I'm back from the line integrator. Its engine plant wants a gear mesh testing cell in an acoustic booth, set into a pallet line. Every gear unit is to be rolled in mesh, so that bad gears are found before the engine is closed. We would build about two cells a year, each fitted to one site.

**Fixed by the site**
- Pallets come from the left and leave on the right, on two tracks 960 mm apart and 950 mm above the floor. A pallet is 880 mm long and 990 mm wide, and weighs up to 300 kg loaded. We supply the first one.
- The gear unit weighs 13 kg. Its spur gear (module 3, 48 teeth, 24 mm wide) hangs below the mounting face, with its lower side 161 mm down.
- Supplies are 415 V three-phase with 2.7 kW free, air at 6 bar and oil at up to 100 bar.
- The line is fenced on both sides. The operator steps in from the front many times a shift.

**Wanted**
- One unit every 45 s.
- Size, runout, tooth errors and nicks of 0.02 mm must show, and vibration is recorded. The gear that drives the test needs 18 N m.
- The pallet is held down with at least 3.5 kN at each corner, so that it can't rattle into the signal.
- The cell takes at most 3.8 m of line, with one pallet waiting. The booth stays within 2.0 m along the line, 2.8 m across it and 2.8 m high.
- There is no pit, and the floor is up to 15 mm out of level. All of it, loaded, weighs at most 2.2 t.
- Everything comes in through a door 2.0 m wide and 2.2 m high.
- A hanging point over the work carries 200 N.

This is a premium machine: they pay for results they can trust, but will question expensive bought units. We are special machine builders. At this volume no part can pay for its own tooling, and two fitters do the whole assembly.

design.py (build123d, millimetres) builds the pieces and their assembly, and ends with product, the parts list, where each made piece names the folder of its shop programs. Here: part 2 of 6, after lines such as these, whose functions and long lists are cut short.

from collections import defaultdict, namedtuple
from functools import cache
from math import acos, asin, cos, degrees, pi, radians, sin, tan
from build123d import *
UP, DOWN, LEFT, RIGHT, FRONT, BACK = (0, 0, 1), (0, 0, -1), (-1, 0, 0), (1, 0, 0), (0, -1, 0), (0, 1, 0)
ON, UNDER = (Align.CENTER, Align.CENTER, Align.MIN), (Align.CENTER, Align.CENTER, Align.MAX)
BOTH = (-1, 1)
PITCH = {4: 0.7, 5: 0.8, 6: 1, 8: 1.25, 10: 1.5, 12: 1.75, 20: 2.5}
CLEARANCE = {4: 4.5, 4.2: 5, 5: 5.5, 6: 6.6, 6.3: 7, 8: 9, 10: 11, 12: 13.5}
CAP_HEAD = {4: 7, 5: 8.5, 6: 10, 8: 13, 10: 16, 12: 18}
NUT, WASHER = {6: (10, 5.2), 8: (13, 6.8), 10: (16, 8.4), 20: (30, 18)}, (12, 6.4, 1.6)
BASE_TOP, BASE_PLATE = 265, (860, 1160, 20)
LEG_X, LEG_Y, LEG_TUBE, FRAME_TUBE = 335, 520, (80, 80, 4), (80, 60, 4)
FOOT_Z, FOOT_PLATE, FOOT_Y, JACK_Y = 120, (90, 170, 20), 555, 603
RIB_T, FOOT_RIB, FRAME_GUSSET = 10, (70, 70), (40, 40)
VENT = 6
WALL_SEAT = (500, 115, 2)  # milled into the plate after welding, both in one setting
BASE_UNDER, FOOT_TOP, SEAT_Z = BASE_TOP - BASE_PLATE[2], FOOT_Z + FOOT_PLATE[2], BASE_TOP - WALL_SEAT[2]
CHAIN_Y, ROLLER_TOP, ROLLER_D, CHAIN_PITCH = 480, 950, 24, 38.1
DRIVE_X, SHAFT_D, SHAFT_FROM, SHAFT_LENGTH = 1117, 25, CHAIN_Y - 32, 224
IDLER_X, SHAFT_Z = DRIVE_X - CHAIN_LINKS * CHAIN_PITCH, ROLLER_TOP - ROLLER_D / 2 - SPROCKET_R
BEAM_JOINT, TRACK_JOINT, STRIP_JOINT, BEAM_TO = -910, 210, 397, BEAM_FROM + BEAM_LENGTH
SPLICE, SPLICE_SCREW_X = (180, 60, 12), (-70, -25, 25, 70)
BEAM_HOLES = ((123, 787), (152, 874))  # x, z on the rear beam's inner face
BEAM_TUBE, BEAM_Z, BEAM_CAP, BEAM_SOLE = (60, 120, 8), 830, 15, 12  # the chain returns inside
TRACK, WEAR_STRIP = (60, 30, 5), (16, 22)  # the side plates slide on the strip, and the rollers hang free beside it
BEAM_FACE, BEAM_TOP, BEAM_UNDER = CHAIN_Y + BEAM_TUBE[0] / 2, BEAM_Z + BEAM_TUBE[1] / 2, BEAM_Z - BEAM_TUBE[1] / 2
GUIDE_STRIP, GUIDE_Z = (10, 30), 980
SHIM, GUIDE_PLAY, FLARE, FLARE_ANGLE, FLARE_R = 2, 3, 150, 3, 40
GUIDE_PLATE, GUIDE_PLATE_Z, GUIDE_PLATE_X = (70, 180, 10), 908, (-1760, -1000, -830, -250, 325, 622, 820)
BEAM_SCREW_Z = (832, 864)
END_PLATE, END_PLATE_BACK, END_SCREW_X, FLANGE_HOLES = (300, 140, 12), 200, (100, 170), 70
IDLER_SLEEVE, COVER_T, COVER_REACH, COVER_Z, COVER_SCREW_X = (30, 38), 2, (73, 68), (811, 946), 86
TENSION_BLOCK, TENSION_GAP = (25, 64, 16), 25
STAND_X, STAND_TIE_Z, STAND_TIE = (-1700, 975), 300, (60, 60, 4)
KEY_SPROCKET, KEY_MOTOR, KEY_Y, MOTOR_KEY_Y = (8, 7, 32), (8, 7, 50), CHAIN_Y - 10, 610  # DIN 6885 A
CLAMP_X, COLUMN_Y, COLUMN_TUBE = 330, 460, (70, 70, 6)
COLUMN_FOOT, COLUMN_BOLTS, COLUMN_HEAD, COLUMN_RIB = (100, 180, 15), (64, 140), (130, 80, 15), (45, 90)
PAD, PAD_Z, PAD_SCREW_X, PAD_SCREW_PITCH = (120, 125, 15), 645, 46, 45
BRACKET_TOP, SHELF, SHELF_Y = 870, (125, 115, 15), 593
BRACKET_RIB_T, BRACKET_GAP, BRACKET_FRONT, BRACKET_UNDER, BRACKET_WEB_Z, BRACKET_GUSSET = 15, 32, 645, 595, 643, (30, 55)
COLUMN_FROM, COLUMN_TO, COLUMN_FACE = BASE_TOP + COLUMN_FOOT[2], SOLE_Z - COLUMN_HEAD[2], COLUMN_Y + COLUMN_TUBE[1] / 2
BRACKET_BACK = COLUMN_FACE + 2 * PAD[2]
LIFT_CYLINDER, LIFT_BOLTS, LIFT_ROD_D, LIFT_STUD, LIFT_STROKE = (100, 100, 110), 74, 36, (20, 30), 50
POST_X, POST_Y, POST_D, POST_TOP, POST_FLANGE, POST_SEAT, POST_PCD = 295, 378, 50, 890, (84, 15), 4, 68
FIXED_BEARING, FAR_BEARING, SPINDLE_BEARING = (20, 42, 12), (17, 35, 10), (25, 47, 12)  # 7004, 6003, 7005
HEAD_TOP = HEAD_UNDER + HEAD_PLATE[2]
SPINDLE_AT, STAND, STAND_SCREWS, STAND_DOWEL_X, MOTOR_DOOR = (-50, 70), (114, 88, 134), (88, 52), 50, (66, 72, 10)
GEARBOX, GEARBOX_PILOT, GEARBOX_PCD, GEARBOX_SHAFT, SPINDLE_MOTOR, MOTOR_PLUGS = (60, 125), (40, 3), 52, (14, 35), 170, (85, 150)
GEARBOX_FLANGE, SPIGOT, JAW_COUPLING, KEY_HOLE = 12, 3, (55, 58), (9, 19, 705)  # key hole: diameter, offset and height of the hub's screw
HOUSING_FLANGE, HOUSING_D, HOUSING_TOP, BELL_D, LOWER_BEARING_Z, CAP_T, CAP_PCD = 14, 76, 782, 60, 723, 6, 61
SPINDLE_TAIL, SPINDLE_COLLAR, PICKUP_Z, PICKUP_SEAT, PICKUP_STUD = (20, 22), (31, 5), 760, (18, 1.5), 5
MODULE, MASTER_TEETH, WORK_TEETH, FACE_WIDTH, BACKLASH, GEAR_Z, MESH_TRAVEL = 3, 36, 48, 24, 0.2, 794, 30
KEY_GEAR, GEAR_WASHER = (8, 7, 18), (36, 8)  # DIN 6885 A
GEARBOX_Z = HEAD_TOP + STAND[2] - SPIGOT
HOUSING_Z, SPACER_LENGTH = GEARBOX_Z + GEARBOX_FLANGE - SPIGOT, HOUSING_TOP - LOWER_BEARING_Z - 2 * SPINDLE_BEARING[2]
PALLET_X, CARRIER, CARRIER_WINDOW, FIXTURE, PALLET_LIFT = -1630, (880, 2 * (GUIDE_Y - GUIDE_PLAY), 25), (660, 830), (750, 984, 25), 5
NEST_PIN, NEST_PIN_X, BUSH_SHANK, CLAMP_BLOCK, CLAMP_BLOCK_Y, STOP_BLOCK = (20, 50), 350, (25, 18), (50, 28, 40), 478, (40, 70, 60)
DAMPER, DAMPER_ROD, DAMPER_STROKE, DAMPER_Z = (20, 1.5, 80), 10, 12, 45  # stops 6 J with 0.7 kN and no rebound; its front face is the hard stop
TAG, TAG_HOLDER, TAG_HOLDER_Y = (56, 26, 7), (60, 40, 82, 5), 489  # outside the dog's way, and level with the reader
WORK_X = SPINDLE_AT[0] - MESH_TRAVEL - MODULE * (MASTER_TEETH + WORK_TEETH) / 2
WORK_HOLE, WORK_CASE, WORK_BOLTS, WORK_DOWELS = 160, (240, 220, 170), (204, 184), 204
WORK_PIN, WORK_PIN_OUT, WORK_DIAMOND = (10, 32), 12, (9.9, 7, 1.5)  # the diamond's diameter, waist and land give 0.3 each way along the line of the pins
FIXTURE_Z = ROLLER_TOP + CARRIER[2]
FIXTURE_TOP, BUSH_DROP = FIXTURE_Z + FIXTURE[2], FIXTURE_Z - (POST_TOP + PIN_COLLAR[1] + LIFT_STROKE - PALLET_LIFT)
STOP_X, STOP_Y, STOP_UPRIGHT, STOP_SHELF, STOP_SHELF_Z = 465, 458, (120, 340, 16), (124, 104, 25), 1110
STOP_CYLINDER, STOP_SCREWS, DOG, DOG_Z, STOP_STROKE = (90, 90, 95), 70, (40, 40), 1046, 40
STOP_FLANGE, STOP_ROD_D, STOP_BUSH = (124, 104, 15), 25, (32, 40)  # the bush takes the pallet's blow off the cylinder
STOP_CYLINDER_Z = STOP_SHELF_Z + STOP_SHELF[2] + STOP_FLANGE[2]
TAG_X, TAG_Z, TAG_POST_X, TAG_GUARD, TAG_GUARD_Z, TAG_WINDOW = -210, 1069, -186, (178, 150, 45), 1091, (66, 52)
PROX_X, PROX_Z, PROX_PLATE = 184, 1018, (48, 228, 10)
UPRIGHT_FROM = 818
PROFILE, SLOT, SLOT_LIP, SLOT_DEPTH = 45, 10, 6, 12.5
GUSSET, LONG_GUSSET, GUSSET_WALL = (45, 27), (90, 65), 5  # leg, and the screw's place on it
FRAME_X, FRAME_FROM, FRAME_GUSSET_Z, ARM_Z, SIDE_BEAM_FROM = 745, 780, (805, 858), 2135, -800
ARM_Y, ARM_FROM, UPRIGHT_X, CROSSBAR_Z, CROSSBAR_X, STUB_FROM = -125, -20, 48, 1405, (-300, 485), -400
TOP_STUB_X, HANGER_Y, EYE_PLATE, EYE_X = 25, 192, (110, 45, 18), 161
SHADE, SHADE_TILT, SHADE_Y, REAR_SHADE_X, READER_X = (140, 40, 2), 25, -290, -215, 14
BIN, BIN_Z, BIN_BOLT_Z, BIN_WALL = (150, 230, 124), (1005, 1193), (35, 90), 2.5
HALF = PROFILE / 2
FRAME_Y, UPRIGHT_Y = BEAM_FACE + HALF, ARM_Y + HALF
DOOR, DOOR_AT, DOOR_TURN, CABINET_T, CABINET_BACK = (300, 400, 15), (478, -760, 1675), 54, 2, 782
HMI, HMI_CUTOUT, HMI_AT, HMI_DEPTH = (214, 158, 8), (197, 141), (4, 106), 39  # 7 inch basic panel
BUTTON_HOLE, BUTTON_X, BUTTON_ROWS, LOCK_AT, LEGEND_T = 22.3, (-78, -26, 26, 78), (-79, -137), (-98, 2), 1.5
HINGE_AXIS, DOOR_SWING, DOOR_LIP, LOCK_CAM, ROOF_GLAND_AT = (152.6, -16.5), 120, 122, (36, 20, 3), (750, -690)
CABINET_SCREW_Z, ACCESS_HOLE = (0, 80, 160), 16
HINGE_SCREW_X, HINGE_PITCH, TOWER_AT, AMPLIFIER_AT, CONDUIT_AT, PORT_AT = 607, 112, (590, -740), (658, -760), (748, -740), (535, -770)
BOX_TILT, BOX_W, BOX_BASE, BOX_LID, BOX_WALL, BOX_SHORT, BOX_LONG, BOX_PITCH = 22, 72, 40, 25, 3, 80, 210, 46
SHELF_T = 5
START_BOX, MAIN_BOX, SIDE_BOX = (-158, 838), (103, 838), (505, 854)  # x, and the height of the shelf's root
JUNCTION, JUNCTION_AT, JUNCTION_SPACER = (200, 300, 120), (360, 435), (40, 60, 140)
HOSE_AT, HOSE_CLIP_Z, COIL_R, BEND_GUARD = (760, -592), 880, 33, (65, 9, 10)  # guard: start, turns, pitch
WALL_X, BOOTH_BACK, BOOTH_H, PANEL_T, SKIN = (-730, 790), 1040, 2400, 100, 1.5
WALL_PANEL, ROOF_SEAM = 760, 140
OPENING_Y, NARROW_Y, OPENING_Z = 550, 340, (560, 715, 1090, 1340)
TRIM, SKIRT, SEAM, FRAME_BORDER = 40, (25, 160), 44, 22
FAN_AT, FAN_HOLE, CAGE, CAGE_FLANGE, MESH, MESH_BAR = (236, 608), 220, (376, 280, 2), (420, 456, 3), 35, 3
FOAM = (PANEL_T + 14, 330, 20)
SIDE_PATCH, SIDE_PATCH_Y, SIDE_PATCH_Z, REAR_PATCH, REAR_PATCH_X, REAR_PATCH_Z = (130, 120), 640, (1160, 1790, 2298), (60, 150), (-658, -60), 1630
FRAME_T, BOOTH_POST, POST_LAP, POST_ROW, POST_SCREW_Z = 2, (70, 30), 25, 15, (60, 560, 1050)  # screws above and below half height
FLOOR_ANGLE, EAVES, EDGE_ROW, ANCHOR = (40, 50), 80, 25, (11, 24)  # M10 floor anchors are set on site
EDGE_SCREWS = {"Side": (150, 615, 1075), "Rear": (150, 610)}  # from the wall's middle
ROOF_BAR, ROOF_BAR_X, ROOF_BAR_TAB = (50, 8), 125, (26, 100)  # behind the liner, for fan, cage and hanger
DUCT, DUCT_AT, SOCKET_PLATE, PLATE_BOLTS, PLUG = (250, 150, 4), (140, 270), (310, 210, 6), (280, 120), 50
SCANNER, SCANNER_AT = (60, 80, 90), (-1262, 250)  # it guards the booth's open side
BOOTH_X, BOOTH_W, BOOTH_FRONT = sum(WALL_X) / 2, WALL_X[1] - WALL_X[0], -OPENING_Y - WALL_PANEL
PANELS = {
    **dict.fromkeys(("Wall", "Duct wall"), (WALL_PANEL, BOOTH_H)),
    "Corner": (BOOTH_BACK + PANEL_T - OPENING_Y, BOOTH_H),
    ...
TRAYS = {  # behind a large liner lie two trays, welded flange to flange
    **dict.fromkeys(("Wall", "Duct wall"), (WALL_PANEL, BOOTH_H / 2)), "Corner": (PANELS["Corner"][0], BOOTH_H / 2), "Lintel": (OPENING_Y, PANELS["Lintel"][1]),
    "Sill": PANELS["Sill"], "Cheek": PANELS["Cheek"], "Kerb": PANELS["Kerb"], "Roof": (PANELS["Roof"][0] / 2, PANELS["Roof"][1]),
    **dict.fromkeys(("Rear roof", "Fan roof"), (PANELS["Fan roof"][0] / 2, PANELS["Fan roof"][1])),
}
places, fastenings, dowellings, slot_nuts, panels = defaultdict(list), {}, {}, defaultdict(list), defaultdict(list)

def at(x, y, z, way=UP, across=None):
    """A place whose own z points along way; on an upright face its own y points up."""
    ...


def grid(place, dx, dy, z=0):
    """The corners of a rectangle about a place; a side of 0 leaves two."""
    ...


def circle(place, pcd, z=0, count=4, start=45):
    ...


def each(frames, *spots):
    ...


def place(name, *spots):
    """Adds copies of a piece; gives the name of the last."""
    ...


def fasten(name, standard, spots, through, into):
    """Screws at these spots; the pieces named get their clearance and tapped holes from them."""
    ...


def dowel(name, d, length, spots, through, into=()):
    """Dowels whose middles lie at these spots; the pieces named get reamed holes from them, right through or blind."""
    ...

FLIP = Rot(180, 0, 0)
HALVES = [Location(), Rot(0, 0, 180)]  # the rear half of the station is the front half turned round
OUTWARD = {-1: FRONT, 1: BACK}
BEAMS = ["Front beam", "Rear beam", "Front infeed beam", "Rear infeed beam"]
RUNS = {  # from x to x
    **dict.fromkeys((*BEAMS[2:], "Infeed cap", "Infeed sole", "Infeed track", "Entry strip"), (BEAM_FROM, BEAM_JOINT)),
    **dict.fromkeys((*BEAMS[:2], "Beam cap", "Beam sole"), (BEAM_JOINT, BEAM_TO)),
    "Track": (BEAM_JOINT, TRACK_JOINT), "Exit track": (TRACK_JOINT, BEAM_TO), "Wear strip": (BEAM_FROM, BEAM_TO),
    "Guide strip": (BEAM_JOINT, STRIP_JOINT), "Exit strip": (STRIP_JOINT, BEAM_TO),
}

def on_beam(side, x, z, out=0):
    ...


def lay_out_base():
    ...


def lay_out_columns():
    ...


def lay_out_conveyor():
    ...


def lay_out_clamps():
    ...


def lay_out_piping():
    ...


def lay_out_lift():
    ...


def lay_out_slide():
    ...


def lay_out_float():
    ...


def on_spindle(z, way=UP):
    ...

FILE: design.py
def lay_out_spindle():
    width = SPINDLE_BEARING[2]
    place("Spindle stand", on_spindle(HEAD_TOP))
    fasten("Stand screw", "ISO4762 M6x25", grid(on_spindle(HEAD_TOP - 13, DOWN), *STAND_SCREWS), ["Head plate"], ["Spindle stand"])
    dowel("Stand dowel", 6, 28, grid(on_spindle(HEAD_TOP), 2 * STAND_DOWEL_X, 0), ["Head plate"], ["Spindle stand"])
    for name in ("Gearbox flange", "Spindle gearmotor", "Spindle gearmotor output"):
        place(name, on_spindle(GEARBOX_Z))
    fasten("Gearbox screw", "ISO4762 M5x16", circle(on_spindle(GEARBOX_Z), GEARBOX_PCD, GEARBOX_FLANGE - 5), ["Gearbox flange"], ["Spindle gearmotor"])
    place("Spindle coupling", on_spindle(GEARBOX_Z + GEARBOX_FLANGE + 2))
    place("Spindle housing", on_spindle(HOUSING_Z))
    fasten("Housing screw", "ISO4762 M6x30", grid(on_spindle(HOUSING_Z), *STAND_SCREWS, HOUSING_FLANGE), ["Spindle housing", "Gearbox flange"], ["Spindle stand"])
    place("Spindle", on_spindle(LOWER_BEARING_Z))
    for ring in ("inner", "outer"):
        place(f"Spindle bearing {ring} ring", on_spindle(LOWER_BEARING_Z), on_spindle(HOUSING_TOP - width))
        place(f"{ring.capitalize()} spacer", on_spindle(LOWER_BEARING_Z + width))
    place("Spindle cap", on_spindle(HOUSING_TOP))
    fasten("Spindle cap screw", "ISO4762 M4x16", circle(on_spindle(HOUSING_TOP), CAP_PCD, CAP_T), ["Spindle cap"], ["Spindle housing"])
    place("Gear spacer", on_spindle(HOUSING_TOP))
    place("Master gear", on_spindle(GEAR_Z))
    place("Gear key", on_spindle(GEAR_Z + FACE_WIDTH / 2 - 1) * at(SPINDLE_BEARING[0] / 2 - 4, 0, 0, RIGHT, UP))
    place("Gear washer", on_spindle(GEAR_Z + FACE_WIDTH))
    fasten("Gear screw", "ISO4762 M8x25", [on_spindle(GEAR_Z + FACE_WIDTH + GEAR_WASHER[1])], ["Gear washer"], ["Spindle"])
    place("Accelerometer", on_spindle(PICKUP_Z, RIGHT) * Pos(0, 0, HOUSING_D / 2 - PICKUP_SEAT[1]))  # at the upper bearing, along the line of centres


def lay_out_pallet():
    pallet = Pos(PALLET_X, 0, 0)
    place("Pallet carrier", pallet * Pos(0, 0, ROLLER_TOP))
    place("Pallet pin", *grid(pallet, 2 * NEST_PIN_X, 0, ROLLER_TOP + 2))
    stop = pallet * Pos(CARRIER[0] / 2 - STOP_BLOCK[0], STOP_Y, FIXTURE_Z)
    place("Stop block", stop)
    for name in ("Damper", "Damper rod"):
        place(name, pallet * at(STOP_X - DOG[0] / 2, STOP_Y, FIXTURE_Z + DAMPER_Z, RIGHT))
    fasten("Stop block screw", "ISO4762 M10x55", grid(stop, 0, 46, 37), ["Stop block"], ["Pallet carrier"])
    place("Fixture plate", pallet * Pos(0, 0, FIXTURE_Z))
    place("Pallet bush", *grid(pallet, 2 * POST_X, 2 * POST_Y, FIXTURE_Z))
    blocks = [*grid(pallet, 2 * CLAMP_X, 2 * CLAMP_BLOCK_Y, FIXTURE_TOP), pallet * Pos(PROX_X, CLAMP_BLOCK_Y, FIXTURE_TOP)]
    place("Clamp block", *blocks)
    fasten("Clamp block screw", "ISO4762 M8x40", [p for b in blocks for p in grid(b, 28, 0, 28)], ["Clamp block"], ["Fixture plate"])
    holder, tag = pallet * at(TAG_X, TAG_HOLDER_Y, FIXTURE_TOP, UP, FRONT), pallet * at(TAG_X, TAG_HOLDER_Y, TAG_Z - PALLET_LIFT / 2, BACK)
    place("Tag holder", holder)
    fasten("Tag holder screw", "ISO4762 M6x20", grid(holder * Pos(28, 0), 0, 36, TAG_HOLDER[3]), ["Tag holder"], ["Fixture plate"])
    place("Data tag", tag)
    fasten("Data tag screw", "ISO7380 M4x12", grid(tag, TAG[0] - 12, 0, TAG[2]), ["Data tag"], ["Tag holder"])
    work = pallet * Pos(WORK_X, SPINDLE_AT[1], FIXTURE_TOP)
    place("Workpiece case", work)
    place("Workpiece gear", work)
    for name, spot in zip(("Workpiece dowel", "Workpiece diamond pin"), grid(work, WORK_DOWELS, 0, -WORK_PIN[1] / 2 + WORK_PIN_OUT)):
        dowel(name, *WORK_PIN, [spot], ["Fixture plate", "Workpiece case"])
    fasten("Workpiece screw", "ISO4762 M10x30", grid(work, *WORK_BOLTS, 14), ["Workpiece case"], ["Fixture plate"])


def lay_out_rear_rail():
    def beam_screws(x, across, t):
        return [p for z in BEAM_SCREW_Z for p in grid(on_beam(1, x, z, t), across, 0)]

    top, middle = STOP_CYLINDER_Z, STOP_SHELF_Z + STOP_SHELF[2] / 2
    place("Stop upright", on_beam(1, STOP_X, UPRIGHT_FROM + STOP_UPRIGHT[1] / 2))
    fasten("Stop upright screw", "ISO4762 M8x25", beam_screws(STOP_X, 80, STOP_UPRIGHT[2]), ["Stop upright"], ["Rear beam"])
    place("Stop shelf", at(STOP_X, STOP_Y, STOP_SHELF_Z))
    fasten("Stop shelf screw", "ISO4762 M10x30", grid(on_beam(1, STOP_X, middle, STOP_UPRIGHT[2]), 100, 0), ["Stop upright"], ["Stop shelf"])
    place("Stop bush", at(STOP_X, STOP_Y, top - STOP_FLANGE[2], DOWN))
    place("Oil nipple", at(STOP_X + STOP_SHELF[0] / 2, STOP_Y, middle, RIGHT))
    place("Stop flange", at(STOP_X, STOP_Y, top - STOP_FLANGE[2]))
    place("Stop cylinder", at(STOP_X, STOP_Y, top))
    fasten("Stop cylinder screw", "ISO4762 M8x120", grid(at(STOP_X, STOP_Y, top), STOP_SCREWS, STOP_SCREWS, STOP_CYLINDER[2] - 10), ["Stop cylinder", "Stop flange"], ["Stop shelf"])
    place("Stop rod", at(STOP_X, STOP_Y, DOG_Z + DOG[1]))
    place("Stop dog", at(STOP_X, STOP_Y, DOG_Z))
    fasten("Stop dog screw", "ISO4762 M12x45", [at(STOP_X, STOP_Y, DOG_Z + 13, DOWN)], ["Stop dog"], ["Stop rod"])
    place("Tag reader post", at(TAG_X, BEAM_FACE + RIB_T, TAG_Z, FRONT))
    place("Tag reader guard", at(TAG_X, BEAM_FACE - SKIN, TAG_GUARD_Z, BACK))
    place("Tag reader", on_beam(1, TAG_X, TAG_Z, RIB_T))
    fasten("Tag reader screw", "ISO4762 M5x12", grid(on_beam(1, TAG_X, TAG_Z, RIB_T), TAG_WINDOW[0] + 20, 0, 4), ["Tag reader"], ["Tag reader post"])
    place("Pallet sensor plate", on_beam(1, PROX_X, UPRIGHT_FROM + PROX_PLATE[1] / 2))
    place("Pallet sensor", on_beam(1, PROX_X, PROX_Z))
    fasten("Sensor post screw", "ISO4762 M8x18", beam_screws(TAG_POST_X, 0, RIB_T) + beam_screws(PROX_X, 0, RIB_T), ["Tag reader post", "Pallet sensor plate"], ["Rear beam"])


def on_wall(side, y, z, depth=0):
    """On the left (0) or right (1) wall's inner face, looking into the booth."""
    return at(WALL_X[side], y, z, (RIGHT, LEFT)[side]) * Pos(0, 0, depth)


LINERS = [f"{kind} liner" for kind in PANELS]
SKIRT_LENGTH, COVE_LENGTH, SPAN = BOOTH_BACK - BOOTH_FRONT - TRIM, BOOTH_BACK - BOOTH_FRONT, BOOTH_W - 2 * TRIM
SEAMS = {"Rear seam strip": BOOTH_H - TRIM - SKIRT[1], "Roof seam strip": SPAN,
         "Upper seam strip": BOOTH_H - 2 * TRIM - OPENING_Z[3], "Lower seam strip": OPENING_Z[0] - TRIM - SKIRT[1]}
BOOTH_TRAYS, WOOLS = [f"{kind} tray" for kind in TRAYS], [f"{kind} wool" for kind in TRAYS]
DUCT_WALLS = [on_wall(1, BOOTH_FRONT + WALL_PANEL / 2, BOOTH_H / 2), *[at(BOOTH_X + s * WALL_PANEL / 2, BOOTH_BACK, BOOTH_H / 2, FRONT) for s in BOTH]]
DUCTS = each(DUCT_WALLS, Pos(DUCT_AT[0], DUCT_AT[1] - BOOTH_H / 2))
SOCKET_PLATES = ["Side socket plate", "Hose plate", "Rear socket plate"]
SOCKETS = [  # on each plate: what is screwed in, x, y
    [("Air union" if k == 0 else "Panel socket", 46 * (k // 3), 45 * (k % 3 - 1)) for k in range(9)],
    [("Oil union" if k < 4 else "Air union", 80 * (k // 2 - 1), 35 * (-1) ** (k + 1)) for k in range(6)],
    [("Panel socket", 56 * (k // 2 - 1.5), 30 * (-1) ** (k + 1)) for k in range(7)],
]
CONDUIT_PORT, EARTH_STUD = Pos(-75, -20), Pos(-75, 45)  # on the side plate
FAN_LEAD_Z = BOOTH_H - CAGE_FLANGE[2] - CAGE[1] + 32 + 3.5 * MESH  # the top row of the cage's openings


def lay_out_booth():
    def panel(kind, face):
        back = face * Pos(0, 0, -PANEL_T)
        spots = grid(back, *(whole - tray_ for whole, tray_ in zip(PANELS[kind], TRAYS[kind])))
        kinds = {"Fan roof": ("Rear roof", kind), "Duct wall": (kind, "Wall")}.get(kind, [kind] * len(spots))
        trays, wools = ([place(f"{name} {part}", spot) for name, spot in zip(kinds, spots)] for part in ("tray", "wool"))
        panels[kind].append((place(f"{kind} liner", back), trays, wools))

    def trim(name, spot, *holes):
        place(name, spot)
        screws.extend(spot * hole for hole in holes)

    def angle(name, spot, along):
        trim(name, spot, *[p for y in along for p in (Pos(TRIM / 2 + 2, y, SKIN), at(SKIN, y, TRIM / 2 + 2, RIGHT))])

    def seam(name, spot, *along):
        trim(name, spot, *[Pos(s * SEAM / 4, y, SKIN) for y in along for s in BOTH])

    screws, sill, kerb, cheek, lintel = [], *OPENING_Z
    between = (OPENING_Y + NARROW_Y) / 2
    panel("Wall", on_wall(0, BOOTH_FRONT + WALL_PANEL / 2, BOOTH_H / 2))
    for face in DUCT_WALLS:
        panel("Duct wall", face)
    for side, inward in enumerate((RIGHT, LEFT)):
        x = WALL_X[side]
        panel("Corner", on_wall(side, OPENING_Y + PANELS["Corner"][0] / 2, BOOTH_H / 2))
        panel("Lintel", on_wall(side, 0, (lintel + BOOTH_H) / 2))
        panel("Sill", on_wall(side, 0, sill / 2))
        for s in BOTH:
            panel("Cheek", on_wall(side, s * between, (cheek + lintel) / 2))
            panel("Kerb", on_wall(side, s * between, (sill + kerb) / 2))
            seam("Upper seam strip", on_wall(side, s * OPENING_Y, (lintel + BOOTH_H) / 2), -400, 400)
            seam("Lower seam strip", on_wall(side, s * OPENING_Y, (sill - TRIM + SKIRT[1]) / 2), 0)
            place("Foam block", at(x + inward[0] * (FOAM[0] / 2 - PANEL_T), s * OPENING_Y, kerb + FOAM[1] / 2, OUTWARD[-s]))
        for name, spot, high in (("Upper opening frame", on_wall(side, 0, lintel), lintel - cheek), ("Lower opening frame", on_wall(side, 0, sill) * Rot(0, 0, 180), kerb - sill)):
            edges = (NARROW_Y + FRAME_BORDER / 2, OPENING_Y - FRAME_BORDER / 2, OPENING_Y + FRAME_BORDER / 2)
            trim(name, spot, *[Pos(s * y, -high / 2, SKIN) for s in BOTH for y in edges], *[Pos(s * 250, TRIM / 2, SKIN) for s in BOTH])
        trim("Side skirt", at(x, BOOTH_FRONT + SKIRT_LENGTH / 2, 0, UP, inward), *[at(SKIN, s * y, 100, RIGHT) for s in BOTH for y in (250, 1050)])
        angle("Side cove", at(x, BOOTH_FRONT + COVE_LENGTH / 2, BOOTH_H, DOWN, inward), [s * y for s in BOTH for y in (180, 1020)])
        angle("Corner angle", at(x, BOOTH_BACK, (BOOTH_H - TRIM) / 2, FRONT, inward), (-800, 800))
    for name, size, spots in (("Side patch", SIDE_PATCH, [on_wall(0, SIDE_PATCH_Y, z) for z in SIDE_PATCH_Z]),
                              ("Rear patch", REAR_PATCH, [at(x, BOOTH_BACK, REAR_PATCH_Z, FRONT) for x in REAR_PATCH_X])):
        for spot in spots:
            trim(name, spot, *grid(Location(), 0, size[1] - 24, SKIN))
    deep = PANELS["Roof"][1]
    for k in range(2):
        panel("Roof", at(BOOTH_X, ROOF_SEAM - (k + 0.5) * deep, BOOTH_H, DOWN))
        seam("Roof seam strip", at(BOOTH_X, ROOF_SEAM - k * deep, BOOTH_H, DOWN, BACK), -450, 450)
    panel("Fan roof", at(BOOTH_X, ROOF_SEAM + PANELS["Fan roof"][1] / 2, BOOTH_H, DOWN))
    seam("Rear seam strip", at(BOOTH_X, BOOTH_BACK, (BOOTH_H - TRIM + SKIRT[1]) / 2, FRONT), -700, 700)
    trim("Rear skirt", at(BOOTH_X, BOOTH_BACK, 0, UP, FRONT), *[at(SKIN, s * 400, 100, RIGHT) for s in BOTH])
    angle("Rear cove", at(BOOTH_X, BOOTH_BACK, BOOTH_H, DOWN, FRONT), (-400, 400))
    trims = [*SEAMS, "Upper opening frame", "Lower opening frame", "Side skirt", "Rear skirt", "Side cove", "Rear cove", "Corner angle", "Side patch", "Rear patch"]
    fasten("Trim screw", "TAPPING 4.2x9.5", screws, trims, LINERS)

    fan = at(*FAN_AT, BOOTH_H, DOWN)
    place("Cage flange", fan)
    place("Cage side", *[fan * Rot(0, 0, 90 * k) * at(CAGE[2] / 2, CAGE[2] - CAGE[0] / 2, CAGE_FLANGE[2], FRONT) for k in range(4)])
    place("Cage bottom", fan * Pos(0, 0, CAGE_FLANGE[2] + CAGE[1]))
    place("Fan grommet", at(FAN_AT[0] + CAGE[0] / 2, FAN_AT[1] - CAGE[2] / 2, FAN_LEAD_Z, RIGHT))
    bars = at(FAN_AT[0], ROOF_SEAM + PANELS["Fan roof"][1] / 2, BOOTH_H + SKIN)
    place("Roof bar", *[bars * half * Pos(-ROOF_BAR_X, 0) for half in HALVES])
    fasten("Cage screw", "ISO4762 M6x12", grid(fan, 270, CAGE_FLANGE[1] - 36, CAGE_FLANGE[2]), ["Cage flange", "Fan roof liner"], ["Roof bar"])
    place("Extractor fan", fan)
    fasten("Fan screw", "ISO4762 M6x12", grid(fan, FAN_HOLE, FAN_HOLE, 3), ["Extractor fan", "Fan roof liner"], ["Roof bar"])
    place("Safety scanner", on_wall(1, *SCANNER_AT))
    fasten("Scanner screw", "TAPPING 4.2x9.5", grid(on_wall(1, *SCANNER_AT), SCANNER[0] - 20, SCANNER[1] + 16, 2), ["Safety scanner"], LINERS)


def lay_out_booth_frame():
    left, right, back = WALL_X[0] - PANEL_T, WALL_X[1] + PANEL_T, BOOTH_BACK + PANEL_T
    seam, screws = BOOTH_POST[0] - POST_LAP, []
    seams = [at(x, s * OPENING_Y, BOOTH_H / 2, out, OUTWARD[-s]) for x, out in ((left, LEFT), (right, RIGHT)) for s in BOTH]
    seams += [at(x, back, BOOTH_H / 2, BACK, across) for x, across in ((WALL_X[0], RIGHT), (BOOTH_X, RIGHT), (WALL_X[1], LEFT))]
    place("Booth post", *each(seams, Pos(-seam, 0)))
    screws += each(seams, *[p for z in POST_SCREW_Z for p in grid(Location(), 2 * POST_ROW, 2 * z, FRAME_T)])
    middle = (BOOTH_FRONT + back) / 2
    for wall, x, y, out in (("Side", left, middle, LEFT), ("Side", right, middle, RIGHT), ("Rear", BOOTH_X, back, BACK)):
        place(f"{wall} floor angle", at(x, y, 0, UP, out))
        place(f"{wall} eaves strip", at(x, y, BOOTH_H - FLOOR_ANGLE[1] + EAVES / 2, out))
        screws += [p for z in (EDGE_ROW, BOOTH_H - EDGE_ROW, BOOTH_H + POST_ROW) for along in EDGE_SCREWS[wall] for p in grid(at(x, y, z, out), 2 * along, 0, FRAME_T)]
    members = ["Booth post", "Side floor angle", "Rear floor angle", "Side eaves strip", "Rear eaves strip"]
    fasten("Booth screw", "TAPPING 4.2x9.5", screws, members + WOOLS, BOOTH_TRAYS)

    face = Pos(0, 0, SOCKET_PLATE[2])
    place("Duct sleeve", *each(DUCTS, Pos(0, 0, SKIN - PANEL_T)))
    for name, duct, sockets in zip(SOCKET_PLATES, DUCTS, SOCKETS):
        place(name, duct)
        for kind, x, y in sockets:
            place(kind, duct * face * Pos(x, y))
    fasten("Plate bolt", "ISO4762 M6x120", each(DUCTS, *grid(face, *PLATE_BOLTS)), [*SOCKET_PLATES, "Duct wall liner", "Duct wall wool", "Duct wall tray"], [])
    behind = each(DUCTS, *grid(Pos(0, 0, -PANEL_T) * FLIP, *PLATE_BOLTS))
    place("Plate washer", *behind)
    place("Plate nut", *each(behind, Pos(0, 0, WASHER[2])))
    place("Conduit gland", DUCTS[0] * face * CONDUIT_PORT)
    place("Conduit nut", DUCTS[0] * CONDUIT_PORT * FLIP)
    place("Earth lug", DUCTS[0] * face * EARTH_STUD * Rot(0, 0, 180))
    fasten("Earth screw", "ISO4762 M6x12", each(places["Earth lug"], Pos(0, 0, 2)), ["Earth lug"], ["Base plate", SOCKET_PLATES[0]])


PROFILES = {  # start, direction, length
    "Front frame post": ((FRAME_X, -FRAME_Y, FRAME_FROM), UP, ARM_Z - HALF - FRAME_FROM),
    "Rear frame post": ((FRAME_X, FRAME_Y, FRAME_FROM), UP, ARM_Z - HALF - FRAME_FROM),
    "Side beam": ((FRAME_X, SIDE_BEAM_FROM, ARM_Z), BACK, FRAME_Y + HALF - SIDE_BEAM_FROM),
    "Arm beam": ((ARM_FROM, ARM_Y, ARM_Z), RIGHT, FRAME_X - HALF - ARM_FROM),
    "Arm upright": ((UPRIGHT_X, UPRIGHT_Y, CROSSBAR_Z + HALF), UP, ARM_Z - CROSSBAR_Z - PROFILE),
    "Crossbar": ((CROSSBAR_X[0], UPRIGHT_Y, CROSSBAR_Z), RIGHT, CROSSBAR_X[1] - CROSSBAR_X[0]),
    "Crossbar stub": ((CROSSBAR_X[0] - HALF, STUB_FROM, CROSSBAR_Z), BACK, UPRIGHT_Y + HALF - STUB_FROM),
    "Top stub": ((TOP_STUB_X, ARM_Y - PROFILE, ARM_Z + PROFILE), BACK, HANGER_Y + HALF - ARM_Y + PROFILE),
    "Hanger": ((TOP_STUB_X, HANGER_Y, ARM_Z + PROFILE + HALF), UP, BOOTH_H - ARM_Z - PROFILE - HALF),
}


def slot_screw(spot, grip, profile):
    """The place of a screw that bears grip above a profile's face, with a nut in the slot under it."""
    face = Plane(spot)
    slot_nuts[profile].append(place("Slot nut", Location(Plane(face.origin, x_dir=PROFILES[profile][1], z_dir=face.z_dir))))
    return spot * Pos(0, 0, grip)

def lay_out_frame():
    def gusset(corner, along, rise, first, second, name="Gusset"):
        """One leg lies along the first profile and the other rises on the second; gives the second leg's seat."""
        spot, hole = at(*corner, rise, along), (LONG_GUSSET if name == "Long gusset" else GUSSET)[1]
        place(name, spot)
        seats = spot * Pos(hole, 0, 0), spot * at(0, 0, hole, RIGHT)
        screws.extend(slot_screw(seat, GUSSET_WALL, profile) for seat, profile in zip(seats, (first, second)) if profile)
        return seats[1]

    screws, beam_screws, wall = [], [], Pos(0, 0, GUSSET_WALL)
    for name, (start, way, length) in PROFILES.items():
        place(name, at(*start, way))
    under, top = ARM_Z - HALF, ARM_Z + HALF
    for s, post in zip(BOTH, ("Front frame post", "Rear frame post")):
        beam_screws += [gusset((FRAME_X - HALF, s * BEAM_FACE, z), OUTWARD[s], LEFT, None, None) * wall for z in FRAME_GUSSET_Z]
        screws += [slot_screw(at(FRAME_X - HALF, s * FRAME_Y, z, LEFT), GUSSET_WALL, post) for z in FRAME_GUSSET_Z]
        gusset((FRAME_X, s * FRAME_Y - HALF, under), FRONT, DOWN, "Side beam", post)
        gusset((FRAME_X - HALF, ARM_Y + s * PROFILE, ARM_Z), LEFT, OUTWARD[s], "Arm beam", "Side beam", "Long gusset")
        gusset((UPRIGHT_X + s * HALF, UPRIGHT_Y, under), (s, 0, 0), DOWN, "Arm beam", "Arm upright")
    gusset((UPRIGHT_X + HALF, UPRIGHT_Y, CROSSBAR_Z + HALF), RIGHT, UP, "Crossbar", "Arm upright")
    gusset((CROSSBAR_X[0], UPRIGHT_Y - HALF, CROSSBAR_Z), RIGHT, FRONT, "Crossbar", "Crossbar stub", "Long gusset")
    gusset((TOP_STUB_X + HALF, ARM_Y - HALF, top), RIGHT, UP, "Arm beam", None)
    screws.append(slot_screw(at(TOP_STUB_X + HALF, ARM_Y - HALF, top + HALF, RIGHT), GUSSET_WALL, "Top stub"))
    gusset((TOP_STUB_X, HANGER_Y - HALF, top + PROFILE), FRONT, UP, "Top stub", "Hanger")
    roof = gusset((TOP_STUB_X + HALF, HANGER_Y, BOOTH_H), DOWN, RIGHT, "Hanger", None)
    fasten("Hanger screw", "ISO4762 M8x16", [roof * wall], ["Fan roof liner"], ["Roof bar"])
    seat = gusset((CROSSBAR_X[0], SHADE_Y, CROSSBAR_Z), BACK, RIGHT, "Crossbar stub", None)
    fasten("Gusset screw", "ISO4762 M8x16", screws, [], [])
    fasten("Frame screw", "ISO4762 M8x14", beam_screws, [], BEAMS)
    place("Profile cap", at(*PROFILES["Top stub"][0], FRONT))

    pivot = at(*seat.position, FRONT)
    place("Shade", pivot * Rot(0, 0, SHADE_TILT))
    fasten("Shade screw", "ISO4762 M8x16", [seat * wall], ["Shade"], [])
    place("Shade nut", pivot * Pos(0, 0, SHADE[2]))
    pivot = at(REAR_SHADE_X, UPRIGHT_Y + HALF, CROSSBAR_Z, BACK)
    place("Rear shade", pivot * Rot(0, 0, -SHADE_TILT))
    reader = at(READER_X, UPRIGHT_Y - HALF, CROSSBAR_Z, FRONT)
    place("Reader plate", reader)
    fasten("Sheet screw", "ISO7380 M8x12", [slot_screw(pivot, SHADE[2], "Crossbar")], ["Rear shade"], [])
    fasten("Reader plate screw", "ISO10642 M8x20", [slot_screw(reader, 8, "Crossbar")], ["Reader plate"], [])
    place("Code reader", reader * Pos(0, 0, 8))
    fasten("Code reader screw", "ISO4762 M4x35", grid(reader, 0, 46, 37), ["Code reader"], ["Reader plate"])
    eye = at(EYE_X, ARM_Y - HALF, under, DOWN)
    place("Eye plate", eye)
    fasten("Eye plate screw", "ISO4762 M8x30", [slot_screw(p, EYE_PLATE[2], "Arm beam") for p in grid(eye, 88, 0)], ["Eye plate"], [])
    place("Eye bolt", eye * Pos(0, 0, EYE_PLATE[2]))
    for z in BIN_Z:
        place("Bin", at(FRAME_X - HALF, -FRAME_Y, z))
    fasten("Bin screw", "ISO7380 M8x16", [slot_screw(at(FRAME_X - HALF, -FRAME_Y, z + up, LEFT), 4 + BIN_WALL, "Front frame post") for z in BIN_Z for up in BIN_BOLT_Z], ["Bin"], [])
    place("Sealant tin", at(FRAME_X - HALF - 95, -FRAME_Y - 55, BIN_Z[1] + BIN_WALL))
    place("Hand tool", at(FRAME_X - HALF - 75, -FRAME_Y - 60, BIN_Z[0] + BIN_WALL))
    clip = at(FRAME_X, -FRAME_Y - HALF, HOSE_CLIP_Z, FRONT)
    place("Hose clip", clip)
    fasten("Hose clip screw", "ISO4762 M8x16", [slot_screw(clip * Pos(0, -22, 0), 5, "Front frame post")], ["Hose clip"], [])
    place("Hose coupling", at(*HOSE_AT, HOSE_CLIP_Z))


DOOR_FACE = Pos(DOOR_AT) * Rot(0, 0, -DOOR_TURN) * at(0, 0, 0, FRONT)
CABINET_Z, CABINET_TOP = DOOR_AT[2] - DOOR[1] / 2, DOOR_AT[2] + DOOR[1] / 2
CABINET = Pos(DOOR_AT[0], DOOR_AT[1], 0)


def cabinet_plan():
    """The middle line of the cabinet's walls about the door's centre, from the hinge round to the lip that the door shuts on."""
    near, far, lip = ((DOOR_FACE * Pos(x, 0, -DOOR[2] - back)).position - Vector(DOOR_AT)
                      for x, back in ((DOOR[0] / 2 - 1, 3), (-DOOR[0] / 2 - 3, CABINET_T / 2), (-DOOR_LIP, CABINET_T / 2)))
    back, rear = CABINET_BACK - DOOR_AT[0], -FRAME_Y - HALF - CABINET_T / 2 - DOOR_AT[1]
    return [(near.X, near.Y), (back, near.Y), (back, rear), (far.X + (rear - far.Y) / tan(radians(DOOR_TURN)), rear), (far.X, far.Y), (lip.X, lip.Y)]


def box_shelf(x, z, length):
    """The middle of a button box's underside, on its tilted shelf."""
    return at(x, -BEAM_FACE, z) * Rot(BOX_TILT, 0, 0) * Pos(0, -10 - length / 2, 0)


BOXES = {"Start": box_shelf(*START_BOX, BOX_W), "Main": box_shelf(*MAIN_BOX, BOX_W), "Side": box_shelf(*SIDE_BOX, BOX_LONG) * Rot(0, 0, -90)}
JUNCTION_BACK = at(JUNCTION_AT[0], -COLUMN_FACE - JUNCTION_SPACER[1], JUNCTION_AT[1], FRONT)
BOX_GLANDS = [BOXES[box] * at(s * length / 2, 0, 20, (s, 0, 0)) for box, length, s in (("Start", BOX_SHORT, -1), ("Start", BOX_SHORT, 1), ("Main", BOX_LONG, -1), ("Side", BOX_LONG, 1))]
JUNCTION_GLANDS = [JUNCTION_BACK * at(x, -JUNCTION[1] / 2, 70, FRONT) for x in (-60, -20, 20, 60)] + [JUNCTION_BACK * at(x, 110, 0, DOWN) for x in (45, 75)]
JUNCTION_SOCKETS = [JUNCTION_BACK * at(x, y, 0, DOWN) for y in (70, 35, 0, -105) for x in (45, 75)]
LOCK, CAM_BACK = DOOR_FACE * Pos(*LOCK_AT, 0), DOOR[2] + CABINET_T


def lay_out_controls():
    def operator(spot, wall, cap, legend="Legend plate", nuts="Box nut"):
        """A 22 mm operator on a wall's outer face: legend, collar, cap, and the nut behind."""
        if legend:
            place(legend, spot)
        seat = spot * Pos(0, 0, LEGEND_T if legend else 0)
        if cap != "Blanking plug":
            place("Button collar", seat)
        place(cap, seat)
        place(nuts, spot * Pos(0, 0, -wall) * FLIP)

    rows = (("Green lamp", "Red lamp", "Blanking plug", "Blanking plug"), ("Selector knob", "Red button", "Yellow button", "Emergency stop button"))
    legends = {"Blanking plug": None, "Emergency stop button": "Emergency stop disc", "Black mushroom": None}
    for y, row in zip(BUTTON_ROWS, rows):
        for x, cap in zip(BUTTON_X, row):
            operator(DOOR_FACE * Pos(x, y, 0), SKIN, cap, legends.get(cap, "Legend plate"), "Door nut")
    place("Cabinet door", DOOR_FACE * Rot(0, 180, 0))
    place("Door seal", DOOR_FACE)
    for name in ("Touch panel", "Touch panel glass", "Touch panel display"):
        place(name, DOOR_FACE * Pos(*HMI_AT, 0))
    for name in ("Cam lock", "Lock insert", "Lock cam"):
        place(name, LOCK)
    fasten("Lock cam screw", "ISO7380 M6x10", [LOCK * Pos(0, 0, -CAM_BACK - LOCK_CAM[2]) * FLIP], [], ["Lock insert"])
    place("Door nut", DOOR_FACE * Pos(*LOCK_AT, -SKIN) * FLIP)
    place("Cabinet shell", CABINET * Pos(0, 0, CABINET_Z + CABINET_T))
    place("Cabinet floor", CABINET * Pos(0, 0, CABINET_Z))
    place("Cabinet roof", CABINET * Pos(0, 0, CABINET_TOP - CABINET_T))
    place("Door hinge", DOOR_FACE)
    place("Door hinge leaf", DOOR_FACE)
    side = DOOR_AT[1] + cabinet_plan()[0][1] - CABINET_T / 2
    fasten("Hinge screw", "ISO7380 M4x6", [at(HINGE_SCREW_X, side, DOOR_AT[2] + k * HINGE_PITCH, FRONT) for k in (-1, 0, 1)], ["Cabinet shell"], ["Door hinge"])
    rear = -FRAME_Y - HALF
    fasten("Cabinet screw", "ISO7380 M8x12", [slot_screw(at(FRAME_X, rear, DOOR_AT[2] + z, FRONT), CABINET_T, "Front frame post") for z in CABINET_SCREW_Z], ["Cabinet shell"], [])
    place("Access plug", *[at(FRAME_X, side, DOOR_AT[2] + z, FRONT) for z in CABINET_SCREW_Z])
    station = at(630, rear - CABINET_T, DOOR_AT[2] - 60, FRONT)
    place("Remote IO station", station)
    fasten("Station screw", "ISO7380 M5x8", grid(station * Pos(0, 0, -CABINET_T) * FLIP, 110, 0), ["Cabinet shell"], ["Remote IO station"])
    for name in ("Signal tower", "Green tower lens", "Amber tower lens", "Red tower lens"):
        place(name, at(*TOWER_AT, CABINET_TOP))
    place("Cabinet nut", at(*TOWER_AT, CABINET_TOP - CABINET_T, DOWN), at(*PORT_AT, CABINET_Z + CABINET_T))
    place("Service port", at(*PORT_AT, CABINET_Z, DOWN))
    place("Amplifier", at(*AMPLIFIER_AT, CABINET_TOP))
    fasten("Amplifier screw", "ISO7380 M5x8", grid(at(*AMPLIFIER_AT, CABINET_TOP - CABINET_T, DOWN), 0, 80), ["Cabinet roof"], ["Amplifier"])
    place("Cabinet gland", at(*ROOF_GLAND_AT, CABINET_TOP))
    place("Gland nut", at(*ROOF_GLAND_AT, CABINET_TOP - CABINET_T, DOWN))
    place("Conduit gland", at(*CONDUIT_AT, CABINET_Z, DOWN))
    place("Conduit nut", at(*CONDUIT_AT, CABINET_Z + CABINET_T))

    caps = {"Start": ["Black mushroom"], "Main": ["Black mushroom", "Green button", "Blanking plug", "Emergency stop button"],
            "Side": ["Orange button", "Yellow button", "Red button", "Green button"]}
    shelf_screws, box_screws = [], []
    for (name, box), (x, z) in zip(BOXES.items(), (START_BOX, MAIN_BOX, SIDE_BOX)):
        length = BOX_SHORT if name == "Start" else BOX_LONG
        place(f"{name} box shelf", at(x, -BEAM_FACE, z))
        place(f"{name} box", box)
        place(f"{name} box lid", box)
        shelf_screws += grid(on_beam(-1, x, z + 20, SHELF_T), 140 if name == "Main" else 44, 0)
        box_screws += grid(box, length - 44, 0, BOX_WALL)
        for k, cap in enumerate(caps[name]):
            spot = box * Pos((k - (len(caps[name]) - 1) / 2) * BOX_PITCH, 0, BOX_BASE + BOX_LID)
            operator(spot * Rot(0, 0, 90 * (name == "Side")), BOX_WALL, cap, legends.get(cap, "Legend plate"))
    shelves = [f"{name} box shelf" for name in BOXES]
    fasten("Shelf screw", "ISO7380 M6x12", shelf_screws, shelves, ["Front beam"])
    fasten("Box screw", "ISO7380 M4x8", box_screws, [f"{name} box" for name in BOXES], shelves)
    place("Cable gland", *BOX_GLANDS, *JUNCTION_GLANDS)

    place("Box spacer", at(CLAMP_X, -COLUMN_FACE - JUNCTION_SPACER[1] / 2, JUNCTION_AT[1] - 40))
    place("Junction box", JUNCTION_BACK)
    place("Junction box lid", JUNCTION_BACK)
    fasten("Junction box screw", "ISO4762 M6x70", grid(JUNCTION_BACK * Pos(CLAMP_X - JUNCTION_AT[0], 30, 0), 0, 100, 2), ["Junction box", "Box spacer"], ["Box column"])
    fasten("Lid screw", "ISO7380 M6x25", grid(JUNCTION_BACK, JUNCTION[0] - 40, JUNCTION[1] - 40, JUNCTION[2]), ["Junction box lid"], ["Junction box"])
    place("Terminal strip", JUNCTION_BACK * Pos(0, -60, 2))
    fasten("Terminal strip screw", "ISO7380 M5x8", grid(JUNCTION_BACK * Pos(0, -60, 0) * FLIP, 140, 0), ["Junction box"], ["Terminal strip"])


for lay_out in (lay_out_base, lay_out_columns, lay_out_conveyor, lay_out_clamps, lay_out_piping, lay_out_lift, lay_out_slide, lay_out_float,
                lay_out_spindle, lay_out_pallet, lay_out_rear_rail, lay_out_booth, lay_out_booth_frame, lay_out_frame, lay_out_controls):
    lay_out()


# ======== Features that many pieces share ========

CUT = Mode.SUBTRACT
threads = defaultdict(list)


def thread(piece, d, pitch, start, end, male=False):
    entry = {"male": male, "d": d, "pitch": pitch, "from": [round(v, 3) for v in start], "to": [round(v, 3) for v in end]}
    if not any(sorted((t["from"], t["to"])) == sorted((entry["from"], entry["to"])) for t in threads[piece]):
        threads[piece].append(entry)


def rod(d, z0, z1, spots=(Location(),), mode=Mode.ADD):
    with Locations(*[spot * Pos(0, 0, z0) for spot in spots]):
        Cylinder(d / 2, z1 - z0, align=ON, mode=mode)


def bore(d, z0, z1, spots=(Location(),)):
    rod(d, z0, z1, spots, CUT)


def slab(width, depth, z0, z1, spots=(Location(),), radius=0, mode=Mode.ADD):
    with BuildSketch(*[Plane(spot * Pos(0, 0, z0)) for spot in spots]) as outline:
        RectangleRounded(width, depth, radius) if radius else Rectangle(width, depth)
    extrude(outline.sketch, z1 - z0, dir=Plane(spots[0]).z_dir, mode=mode)


def hexagon(flats, z0, z1, spot=Location(), mode=Mode.ADD):
    with BuildSketch(Plane(spot * Pos(0, 0, z0))) as outline:
        RegularPolygon(flats / 2, 6, major_radius=False)
    extrude(outline.sketch, z1 - z0, dir=Plane(spot).z_dir, mode=mode)


def prism(points, z0, z1, spot=Location(), radius=0, mode=Mode.ADD):
    with BuildSketch(Plane(spot * Pos(0, 0, z0))) as outline:
        Polygon(*points, align=None)
        if radius:
            fillet(outline.vertices(), radius)
    extrude(outline.sketch, z1 - z0, dir=Plane(spot).z_dir, mode=mode)


def spin(*points, spot=Location()):
    """Revolves an outline of (diameter, z) points about the z axis."""
    with BuildSketch(Plane(spot * Location(Plane.XZ))) as outline:
        Polygon(*[(d / 2, z) for d, z in points], align=None)
    revolve(outline.sketch, Axis(spot.position, Plane(spot).z_dir))


def fold(points, t, radius, z0, z1, spot=Location()):
    """A sheet whose middle line runs through these points, bent to an inside radius."""
    def side(sign):
        normals = [Vector(p[1] - q[1], q[0] - p[0]).normalized() * sign for p, q in zip(points, points[1:])]
        pairs = zip([normals[0], *normals], [*normals, normals[-1]])
        return [Vector(p) + (a + b) * (t / 2 / (1 + a.dot(b))) for p, (a, b) in zip(points, pairs)]

    left, right = side(1), side(-1)
    with BuildSketch(Plane(spot * Pos(0, 0, z0))) as section:
        Polygon(*right, *left[::-1], align=None)
        for k in range(1, len(points) - 1):
            turns_left = (left[k] - left[k - 1]).cross(left[k + 1] - left[k]).Z > 0
            for corner, inside in ((left[k], turns_left), (right[k], not turns_left)):
                fillet(section.vertices().sort_by_distance(corner)[0], radius if inside else radius + t)
    extrude(section.sketch, z1 - z0, dir=Plane(spot).z_dir)


def tray(width, depth, height, t, sides=(True, True)):
    """A pan with its flanges bent up, and open corners; sides: the first says whether there is a flange at -y; the one at +y is always there."""
    x, y, inset = (width - t) / 2, (depth - t) / 2, 2 * t
    fold([(-x, height), (-x, t / 2), (x, t / 2), (x, height)], t, t, inset - depth / 2, depth / 2 - inset * sides[0], at(0, 0, 0, FRONT))
    line = [(-y, height), (-y, t / 2)] if sides[0] else [(-depth / 2, t / 2)]
    fold([*line, (y, t / 2), (y, height)], t, t, inset - width / 2, width / 2 - inset, at(0, 0, 0, RIGHT))


def screw_holes(part, piece):
    """The clearance holes, counterbores, tapped holes and reamed holes that this piece's screws and dowels ask for."""
    def entering(name, length, lift=0):
        for spot in (home.inverse() * p * Pos(0, 0, lift) for home in places[piece] for p in places[name]):
            key = tuple(round(v, 2) + 0 for v in (*spot.position, *-Plane(spot).z_dir))
            steps = (k / 2 + 0.25 for k in range(int(2 * length)))
            if key not in seen and any(all(lo < p + s * w < hi for p, w, (lo, hi) in zip(key, key[3:], limits)) for s in steps):
                seen.add(key)
                yield spot

    blank, holes, cones, seen = part.part, defaultdict(list), defaultdict(list), set()
    box = blank.bounding_box()
    limits = list(zip(box.min, box.max))
    for name, (d, length, through, into) in dowellings.items():
        if piece in (*through, *into):
            beyond = 2 * length if piece in through else 2
            holes[d, -length - beyond, beyond] += entering(name, length, length)
    for name, (standard, d, length, through, into) in fastenings.items():
        for spot in entering(name, length) if piece in through + into else ():
            seat, way = spot.position, -Plane(spot).z_dir
            if piece in through:
                holes[CLEARANCE[d], -length, 0].append(spot)
                if standard.startswith("ISO10642") and blank.is_inside(seat + way * 0.2):
                    cones[d].append(spot)
                elif blank.is_inside(seat - way * 0.5):
                    holes[CAP_HEAD[d] + 2, 0, 40].append(spot)
            elif standard.startswith("TAPPING"):
                holes[round(0.76 * d, 1), -length, 0].append(spot)
            else:
                faces = sorted({round((p - seat).dot(way), 3) for p, _ in blank.find_intersection_points(Axis(seat, way))})
                entry, leave = next((a, b) for a, b in zip(faces, faces[1:]) if b > 0.1 and blank.is_inside(seat + way * (a + b) / 2))
                pitch = PITCH[d]
                tapped, drilled = length + 2 * pitch, length + 5 * pitch
                if leave < drilled + 0.3 * d + 1.5:
                    holes[d, -leave - 1, 1 - entry].append(spot)
                    tapped = leave
                else:
                    holes[d, -tapped, -entry].append(spot)
                    holes[round(d - pitch + 0.01, 1), -drilled, -entry].append(spot)
                thread(piece, d, pitch, seat + way * entry, seat + way * tapped)
    for (d, z0, z1), spots in holes.items():
        bore(d, z0, z1, spots)
    for d, spots in cones.items():
        with Locations(*spots):
            Cone(d / 2, 1.12 * d, 0.62 * d, align=UNDER, mode=CUT)


def stud_hole(piece, d, length, spot):
    """A blind tapped hole under a spot, for a stud of that length."""
    pitch = PITCH[d]
    bore(d, -length - 2 * pitch, 0, [spot])
    bore(round(d - pitch + 0.01, 1), -length - 5 * pitch, 0, [spot])
    thread(piece, d, pitch, spot.position, (spot * Pos(0, 0, -length - 2 * pitch)).position)


def port(piece, d, pitch, depth, spot):
    """A threaded hole under a spot that opens into a bore, or goes right through."""
    bore(d, -depth, 0, [spot])
    thread(piece, d, pitch, spot.position, (spot * Pos(0, 0, -depth)).position)


def plate(piece, size, radius=0, holes=()):
    """A rectangular plate or block on z = 0; holes: (diameter, x, y)."""
    with BuildPart() as part:
        slab(*size[:2], 0, size[2], radius=radius)
        for d, x, y in holes:
            bore(d, 0, size[2], [Pos(x, y)])
        screw_holes(part, piece)
    return part.part


def rib(size, t=RIB_T, land=8):
    """A triangular rib with blunt tips."""
    with BuildPart() as part:
        prism([(0, 0), (size[0], 0), (size[0], land), (land, size[1]), (0, size[1])], 0, t)
    return part.part


def corner_radius(section):
    return min(2 * section[2], 12)


def box_tube(piece, section, length, vent=None):
    (width, height, wall), radius = section, corner_radius(section)
    with BuildPart() as part:
        with BuildSketch():
            RectangleRounded(width, height, radius)
            RectangleRounded(width - 2 * wall, height - 2 * wall, radius - wall, mode=CUT)
        extrude(amount=length)
        if vent:
            bore(VENT, -wall - 1, 0, [at(0, vent * height / 2, length / 2, OUTWARD[vent])])
        screw_holes(part, piece)
    return part.part


def run_length(piece):
    return RUNS[piece][1] - RUNS[piece][0]


def flat_bar(piece, section):
    return plate(piece, (*section, run_length(piece)))


def sleeve(outside, inside, length):
    with BuildPart() as part:
        spin((inside, 0), (outside, 0), (outside, length), (inside, length))
    return part.part


def sheet_angle(piece, legs, length, t=SKIN, radius=SKIN):
    """One leg along x, the other along z, and the bend along y."""
    with BuildPart() as part:
        fold([(t / 2, legs[1]), (t / 2, t / 2), (legs[0], t / 2)], t, radius, -length / 2, length / 2, at(0, 0, 0, FRONT))
        screw_holes(part, piece)
    return part.part


def keyseat(key, spot):
    """A round-ended seat for a parallel key, whose floor is at spot."""
    with BuildSketch(Plane(spot)) as outline:
        SlotOverall(key[2], key[0])
    extrude(outline.sketch, key[1], dir=Plane(spot).z_dir, mode=CUT)


def within(piece, other):
    """The places of another piece's copies, seen from this piece's first copy."""
    return [places[piece][0].inverse() * p for p in places[other]]


def gear_outline(teeth):
    pitch_r = MODULE * teeth / 2
    base, tip, root = pitch_r * cos(radians(20)), pitch_r + MODULE, pitch_r - 1.25 * MODULE

    def flank(r, tooth, side):
        lean = acos(min(base / r, 1))
        half = (pi * MODULE / 2 - BACKLASH) / (2 * pitch_r) + tan(radians(20)) - radians(20) - tan(lean) + lean
        turn = 2 * pi * tooth / teeth + side * half
        return r * cos(turn), r * sin(turn)

    radii = [root + (tip - root) * k / 5 for k in range(6)]
    with BuildSketch(mode=Mode.PRIVATE) as outline:
        with BuildLine():
            for k in range(teeth):
                Spline(*[flank(r, k, -1) for r in radii])
                RadiusArc(flank(tip, k, -1), flank(tip, k, 1), -tip)
                Spline(*[flank(r, k, 1) for r in radii[::-1]])
                RadiusArc(flank(root, k, 1), flank(root, k + 1, -1), -root)
        make_face()
    return outline.sketch


# ======== Made pieces: base, columns and clamp brackets ========


def make_base_plate():
    (length, width, deep), t = WALL_SEAT, BASE_PLATE[2]
    with BuildPart() as part:
        slab(*BASE_PLATE[:2], 0, t, radius=10)
        slab(length, 2 * width, t - deep, t, grid(Location(), 0, BASE_PLATE[1]), radius=10, mode=CUT)
        bore(LIFT_ROD_D + 6, 0, t)
        screw_holes(part, "Base plate")
    return part.part


def make_leg():
    return box_tube("Leg", LEG_TUBE, BASE_UNDER - FOOT_TOP, vent=1)


def make_cross_tube():
    return box_tube("Cross tube", FRAME_TUBE, 2 * LEG_X - LEG_TUBE[0], vent=-1)


def make_long_tube():
    return box_tube("Long tube", FRAME_TUBE, 2 * LEG_Y - LEG_TUBE[1], vent=-1)


def make_foot_plate():
    with BuildPart() as part:
        slab(*FOOT_PLATE[:2], 0, FOOT_PLATE[2], radius=3)
        bore(20, 0, FOOT_PLATE[2], [Pos(0, FOOT_Y - JACK_Y)])
    thread("Foot plate", 20, PITCH[20], (0, FOOT_Y - JACK_Y, FOOT_PLATE[2]), (0, FOOT_Y - JACK_Y, 0))
    return part.part


def make_foot_rib():
    return rib(FOOT_RIB)


def make_frame_gusset():
    return rib(FRAME_GUSSET)


def make_column():
    return box_tube("Column", COLUMN_TUBE, COLUMN_TO - COLUMN_FROM, vent=1)


def make_box_column():
    return box_tube("Box column", COLUMN_TUBE, COLUMN_TO - COLUMN_FROM, vent=1)


def make_column_foot():
    return plate("Column foot", COLUMN_FOOT, 4)


def make_column_head():
    return plate("Column head", COLUMN_HEAD, 4)


def make_column_rib():
    return rib(COLUMN_RIB)


def make_column_pad():
    return plate("Column pad", PAD, 4)


def make_stand_leg():
    return box_tube("Stand leg", COLUMN_TUBE, COLUMN_TO - FOOT_TOP, vent=1)


def make_stand_tie():
    return box_tube("Stand tie", STAND_TIE, 2 * COLUMN_Y - COLUMN_TUBE[1], vent=-1)


def make_bracket_back():
    return plate("Bracket back", PAD, 4)


def make_bracket_rib():
    reach, high = BRACKET_FRONT - BRACKET_BACK, BRACKET_TOP - SHELF[2] - BRACKET_UNDER
    back, relief = PAD_Z + PAD[1] / 2 - BRACKET_UNDER, SHELF_Y - SHELF[1] / 2 - BRACKET_BACK
    with BuildPart() as part:
        prism([(0, 0), (reach - 40, 0), (reach, 40), (reach, high), (relief, high), (relief, back + relief), (0, back)], 0, BRACKET_RIB_T)
    return part.part


def make_bracket_shelf():
    return plate("Bracket shelf", SHELF, 3)


def make_bracket_web():
    return plate("Bracket web", (BRACKET_GAP, 60, RIB_T))


def make_bracket_gusset():
    return rib(BRACKET_GUSSET, land=5)


# ======== Made pieces: conveyor ========


def make_front_beam():
    return box_tube("Front beam", BEAM_TUBE, run_length("Front beam"))


def make_rear_beam():
    with BuildPart() as part:
        add(box_tube("Rear beam", BEAM_TUBE, run_length("Rear beam")))
        bore(VENT, -BEAM_TUBE[2] - 1, 0, [at(-BEAM_TUBE[0] / 2, z - BEAM_Z, x - BEAM_JOINT, LEFT) for x, z in BEAM_HOLES])
    return part.part


def make_front_infeed_beam():
    return box_tube("Front infeed beam", BEAM_TUBE, run_length("Front infeed beam"))


def make_rear_infeed_beam():
    return box_tube("Rear infeed beam", BEAM_TUBE, run_length("Rear infeed beam"))


def make_beam_cap():
    return flat_bar("Beam cap", (BEAM_TUBE[0], BEAM_CAP))


def make_infeed_cap():
    return flat_bar("Infeed cap", (BEAM_TUBE[0], BEAM_CAP))


def make_beam_sole():
    return flat_bar("Beam sole", (BEAM_TUBE[0], BEAM_SOLE))


def make_infeed_sole():
    return flat_bar("Infeed sole", (BEAM_TUBE[0], BEAM_SOLE))


def make_splice_plate():
    return plate("Splice plate", SPLICE, 4)


def track(piece):
    (width, height, wall), length = TRACK, run_length(piece)
    with BuildPart() as part:
        slab(width, height, 0, length, [Pos(0, height / 2)])
        slab(width - 2 * wall, height, 0, length, [Pos(0, height / 2 + wall)], mode=CUT)
        screw_holes(part, piece)
    return part.part


def make_infeed_track():
    return track("Infeed track")


def make_track():
    return track("Track")


def make_exit_track():
    return track("Exit track")


def make_wear_strip():
    return flat_bar("Wear strip", WEAR_STRIP)


ENTRY_LINE = [(FLARE * tan(radians(FLARE_ANGLE)), 0), (0, FLARE), (0, run_length("Entry strip"))]


def make_entry_strip():
    t, high = GUIDE_STRIP
    with BuildPart() as part:
        fold(ENTRY_LINE, t, FLARE_R - t / 2, -high / 2, high / 2, at(0, 0, 0, FRONT))
        screw_holes(part, "Entry strip")
    return part.part


def make_guide_strip():
    return flat_bar("Guide strip", GUIDE_STRIP)


def make_exit_strip():
    return flat_bar("Exit strip", GUIDE_STRIP)


def make_guide_shim():
    return plate("Guide shim", (GUIDE_PLATE[0], GUIDE_STRIP[1], SHIM), 2)


def make_guide_plate():
    return plate("Guide plate", GUIDE_PLATE, 6)


def end_plate(piece, shaft_hole=0):
    """Slots let the plate slide along the beam, to tension the chain."""
    length, height, t = END_PLATE
    with BuildPart() as part:
        with BuildSketch():
            with Locations((length / 2 - END_PLATE_BACK, 0)):
                RectangleRounded(length, height, 6)
            if shaft_hole:
                Circle(shaft_hole / 2, mode=CUT)
            with Locations(*[(-x, z - SHAFT_Z) for x in END_SCREW_X for z in BEAM_SCREW_Z]):
                SlotOverall(30, CLEARANCE[8], mode=CUT)
        extrude(amount=t)
        screw_holes(part, piece)
    return part.part


def make_end_plate():
    return end_plate("End plate")


def make_motor_plate():
    return end_plate("Motor plate", SHAFT_D + 16)


def make_tension_block():
    return plate("Tension block", TENSION_BLOCK)


DRIVE_KEYS = [(key, at(0, SHAFT_D / 2 - 4, y - SHAFT_FROM, BACK, UP)) for key, y in ((KEY_SPROCKET, KEY_Y), (KEY_MOTOR, MOTOR_KEY_Y))]


def make_drive_shaft():
    with BuildPart() as part:
        spin((0, 0), (SHAFT_D - 2, 0), (SHAFT_D, 1), (SHAFT_D, SHAFT_LENGTH - 1), (SHAFT_D - 2, SHAFT_LENGTH), (0, SHAFT_LENGTH))
        for key, spot in DRIVE_KEYS:
            keyseat(key, spot)
    return part.part


def make_sprocket_cover():
    (out, inward), face, half = COVER_REACH, -COVER_T / 2, (COVER_Z[1] - COVER_Z[0]) / 2
    with BuildPart() as part:
        fold([(COVER_SCREW_X + 11, face), (out, face), (out, -inward), (-inward, -inward)], COVER_T, COVER_T, -half, half)
        screw_holes(part, "Sprocket cover")
    return part.part


def make_sprocket_cover_floor():
    return plate("Sprocket cover floor", (2 * COVER_REACH[0] - COVER_T, COVER_REACH[1], COVER_T), 4)
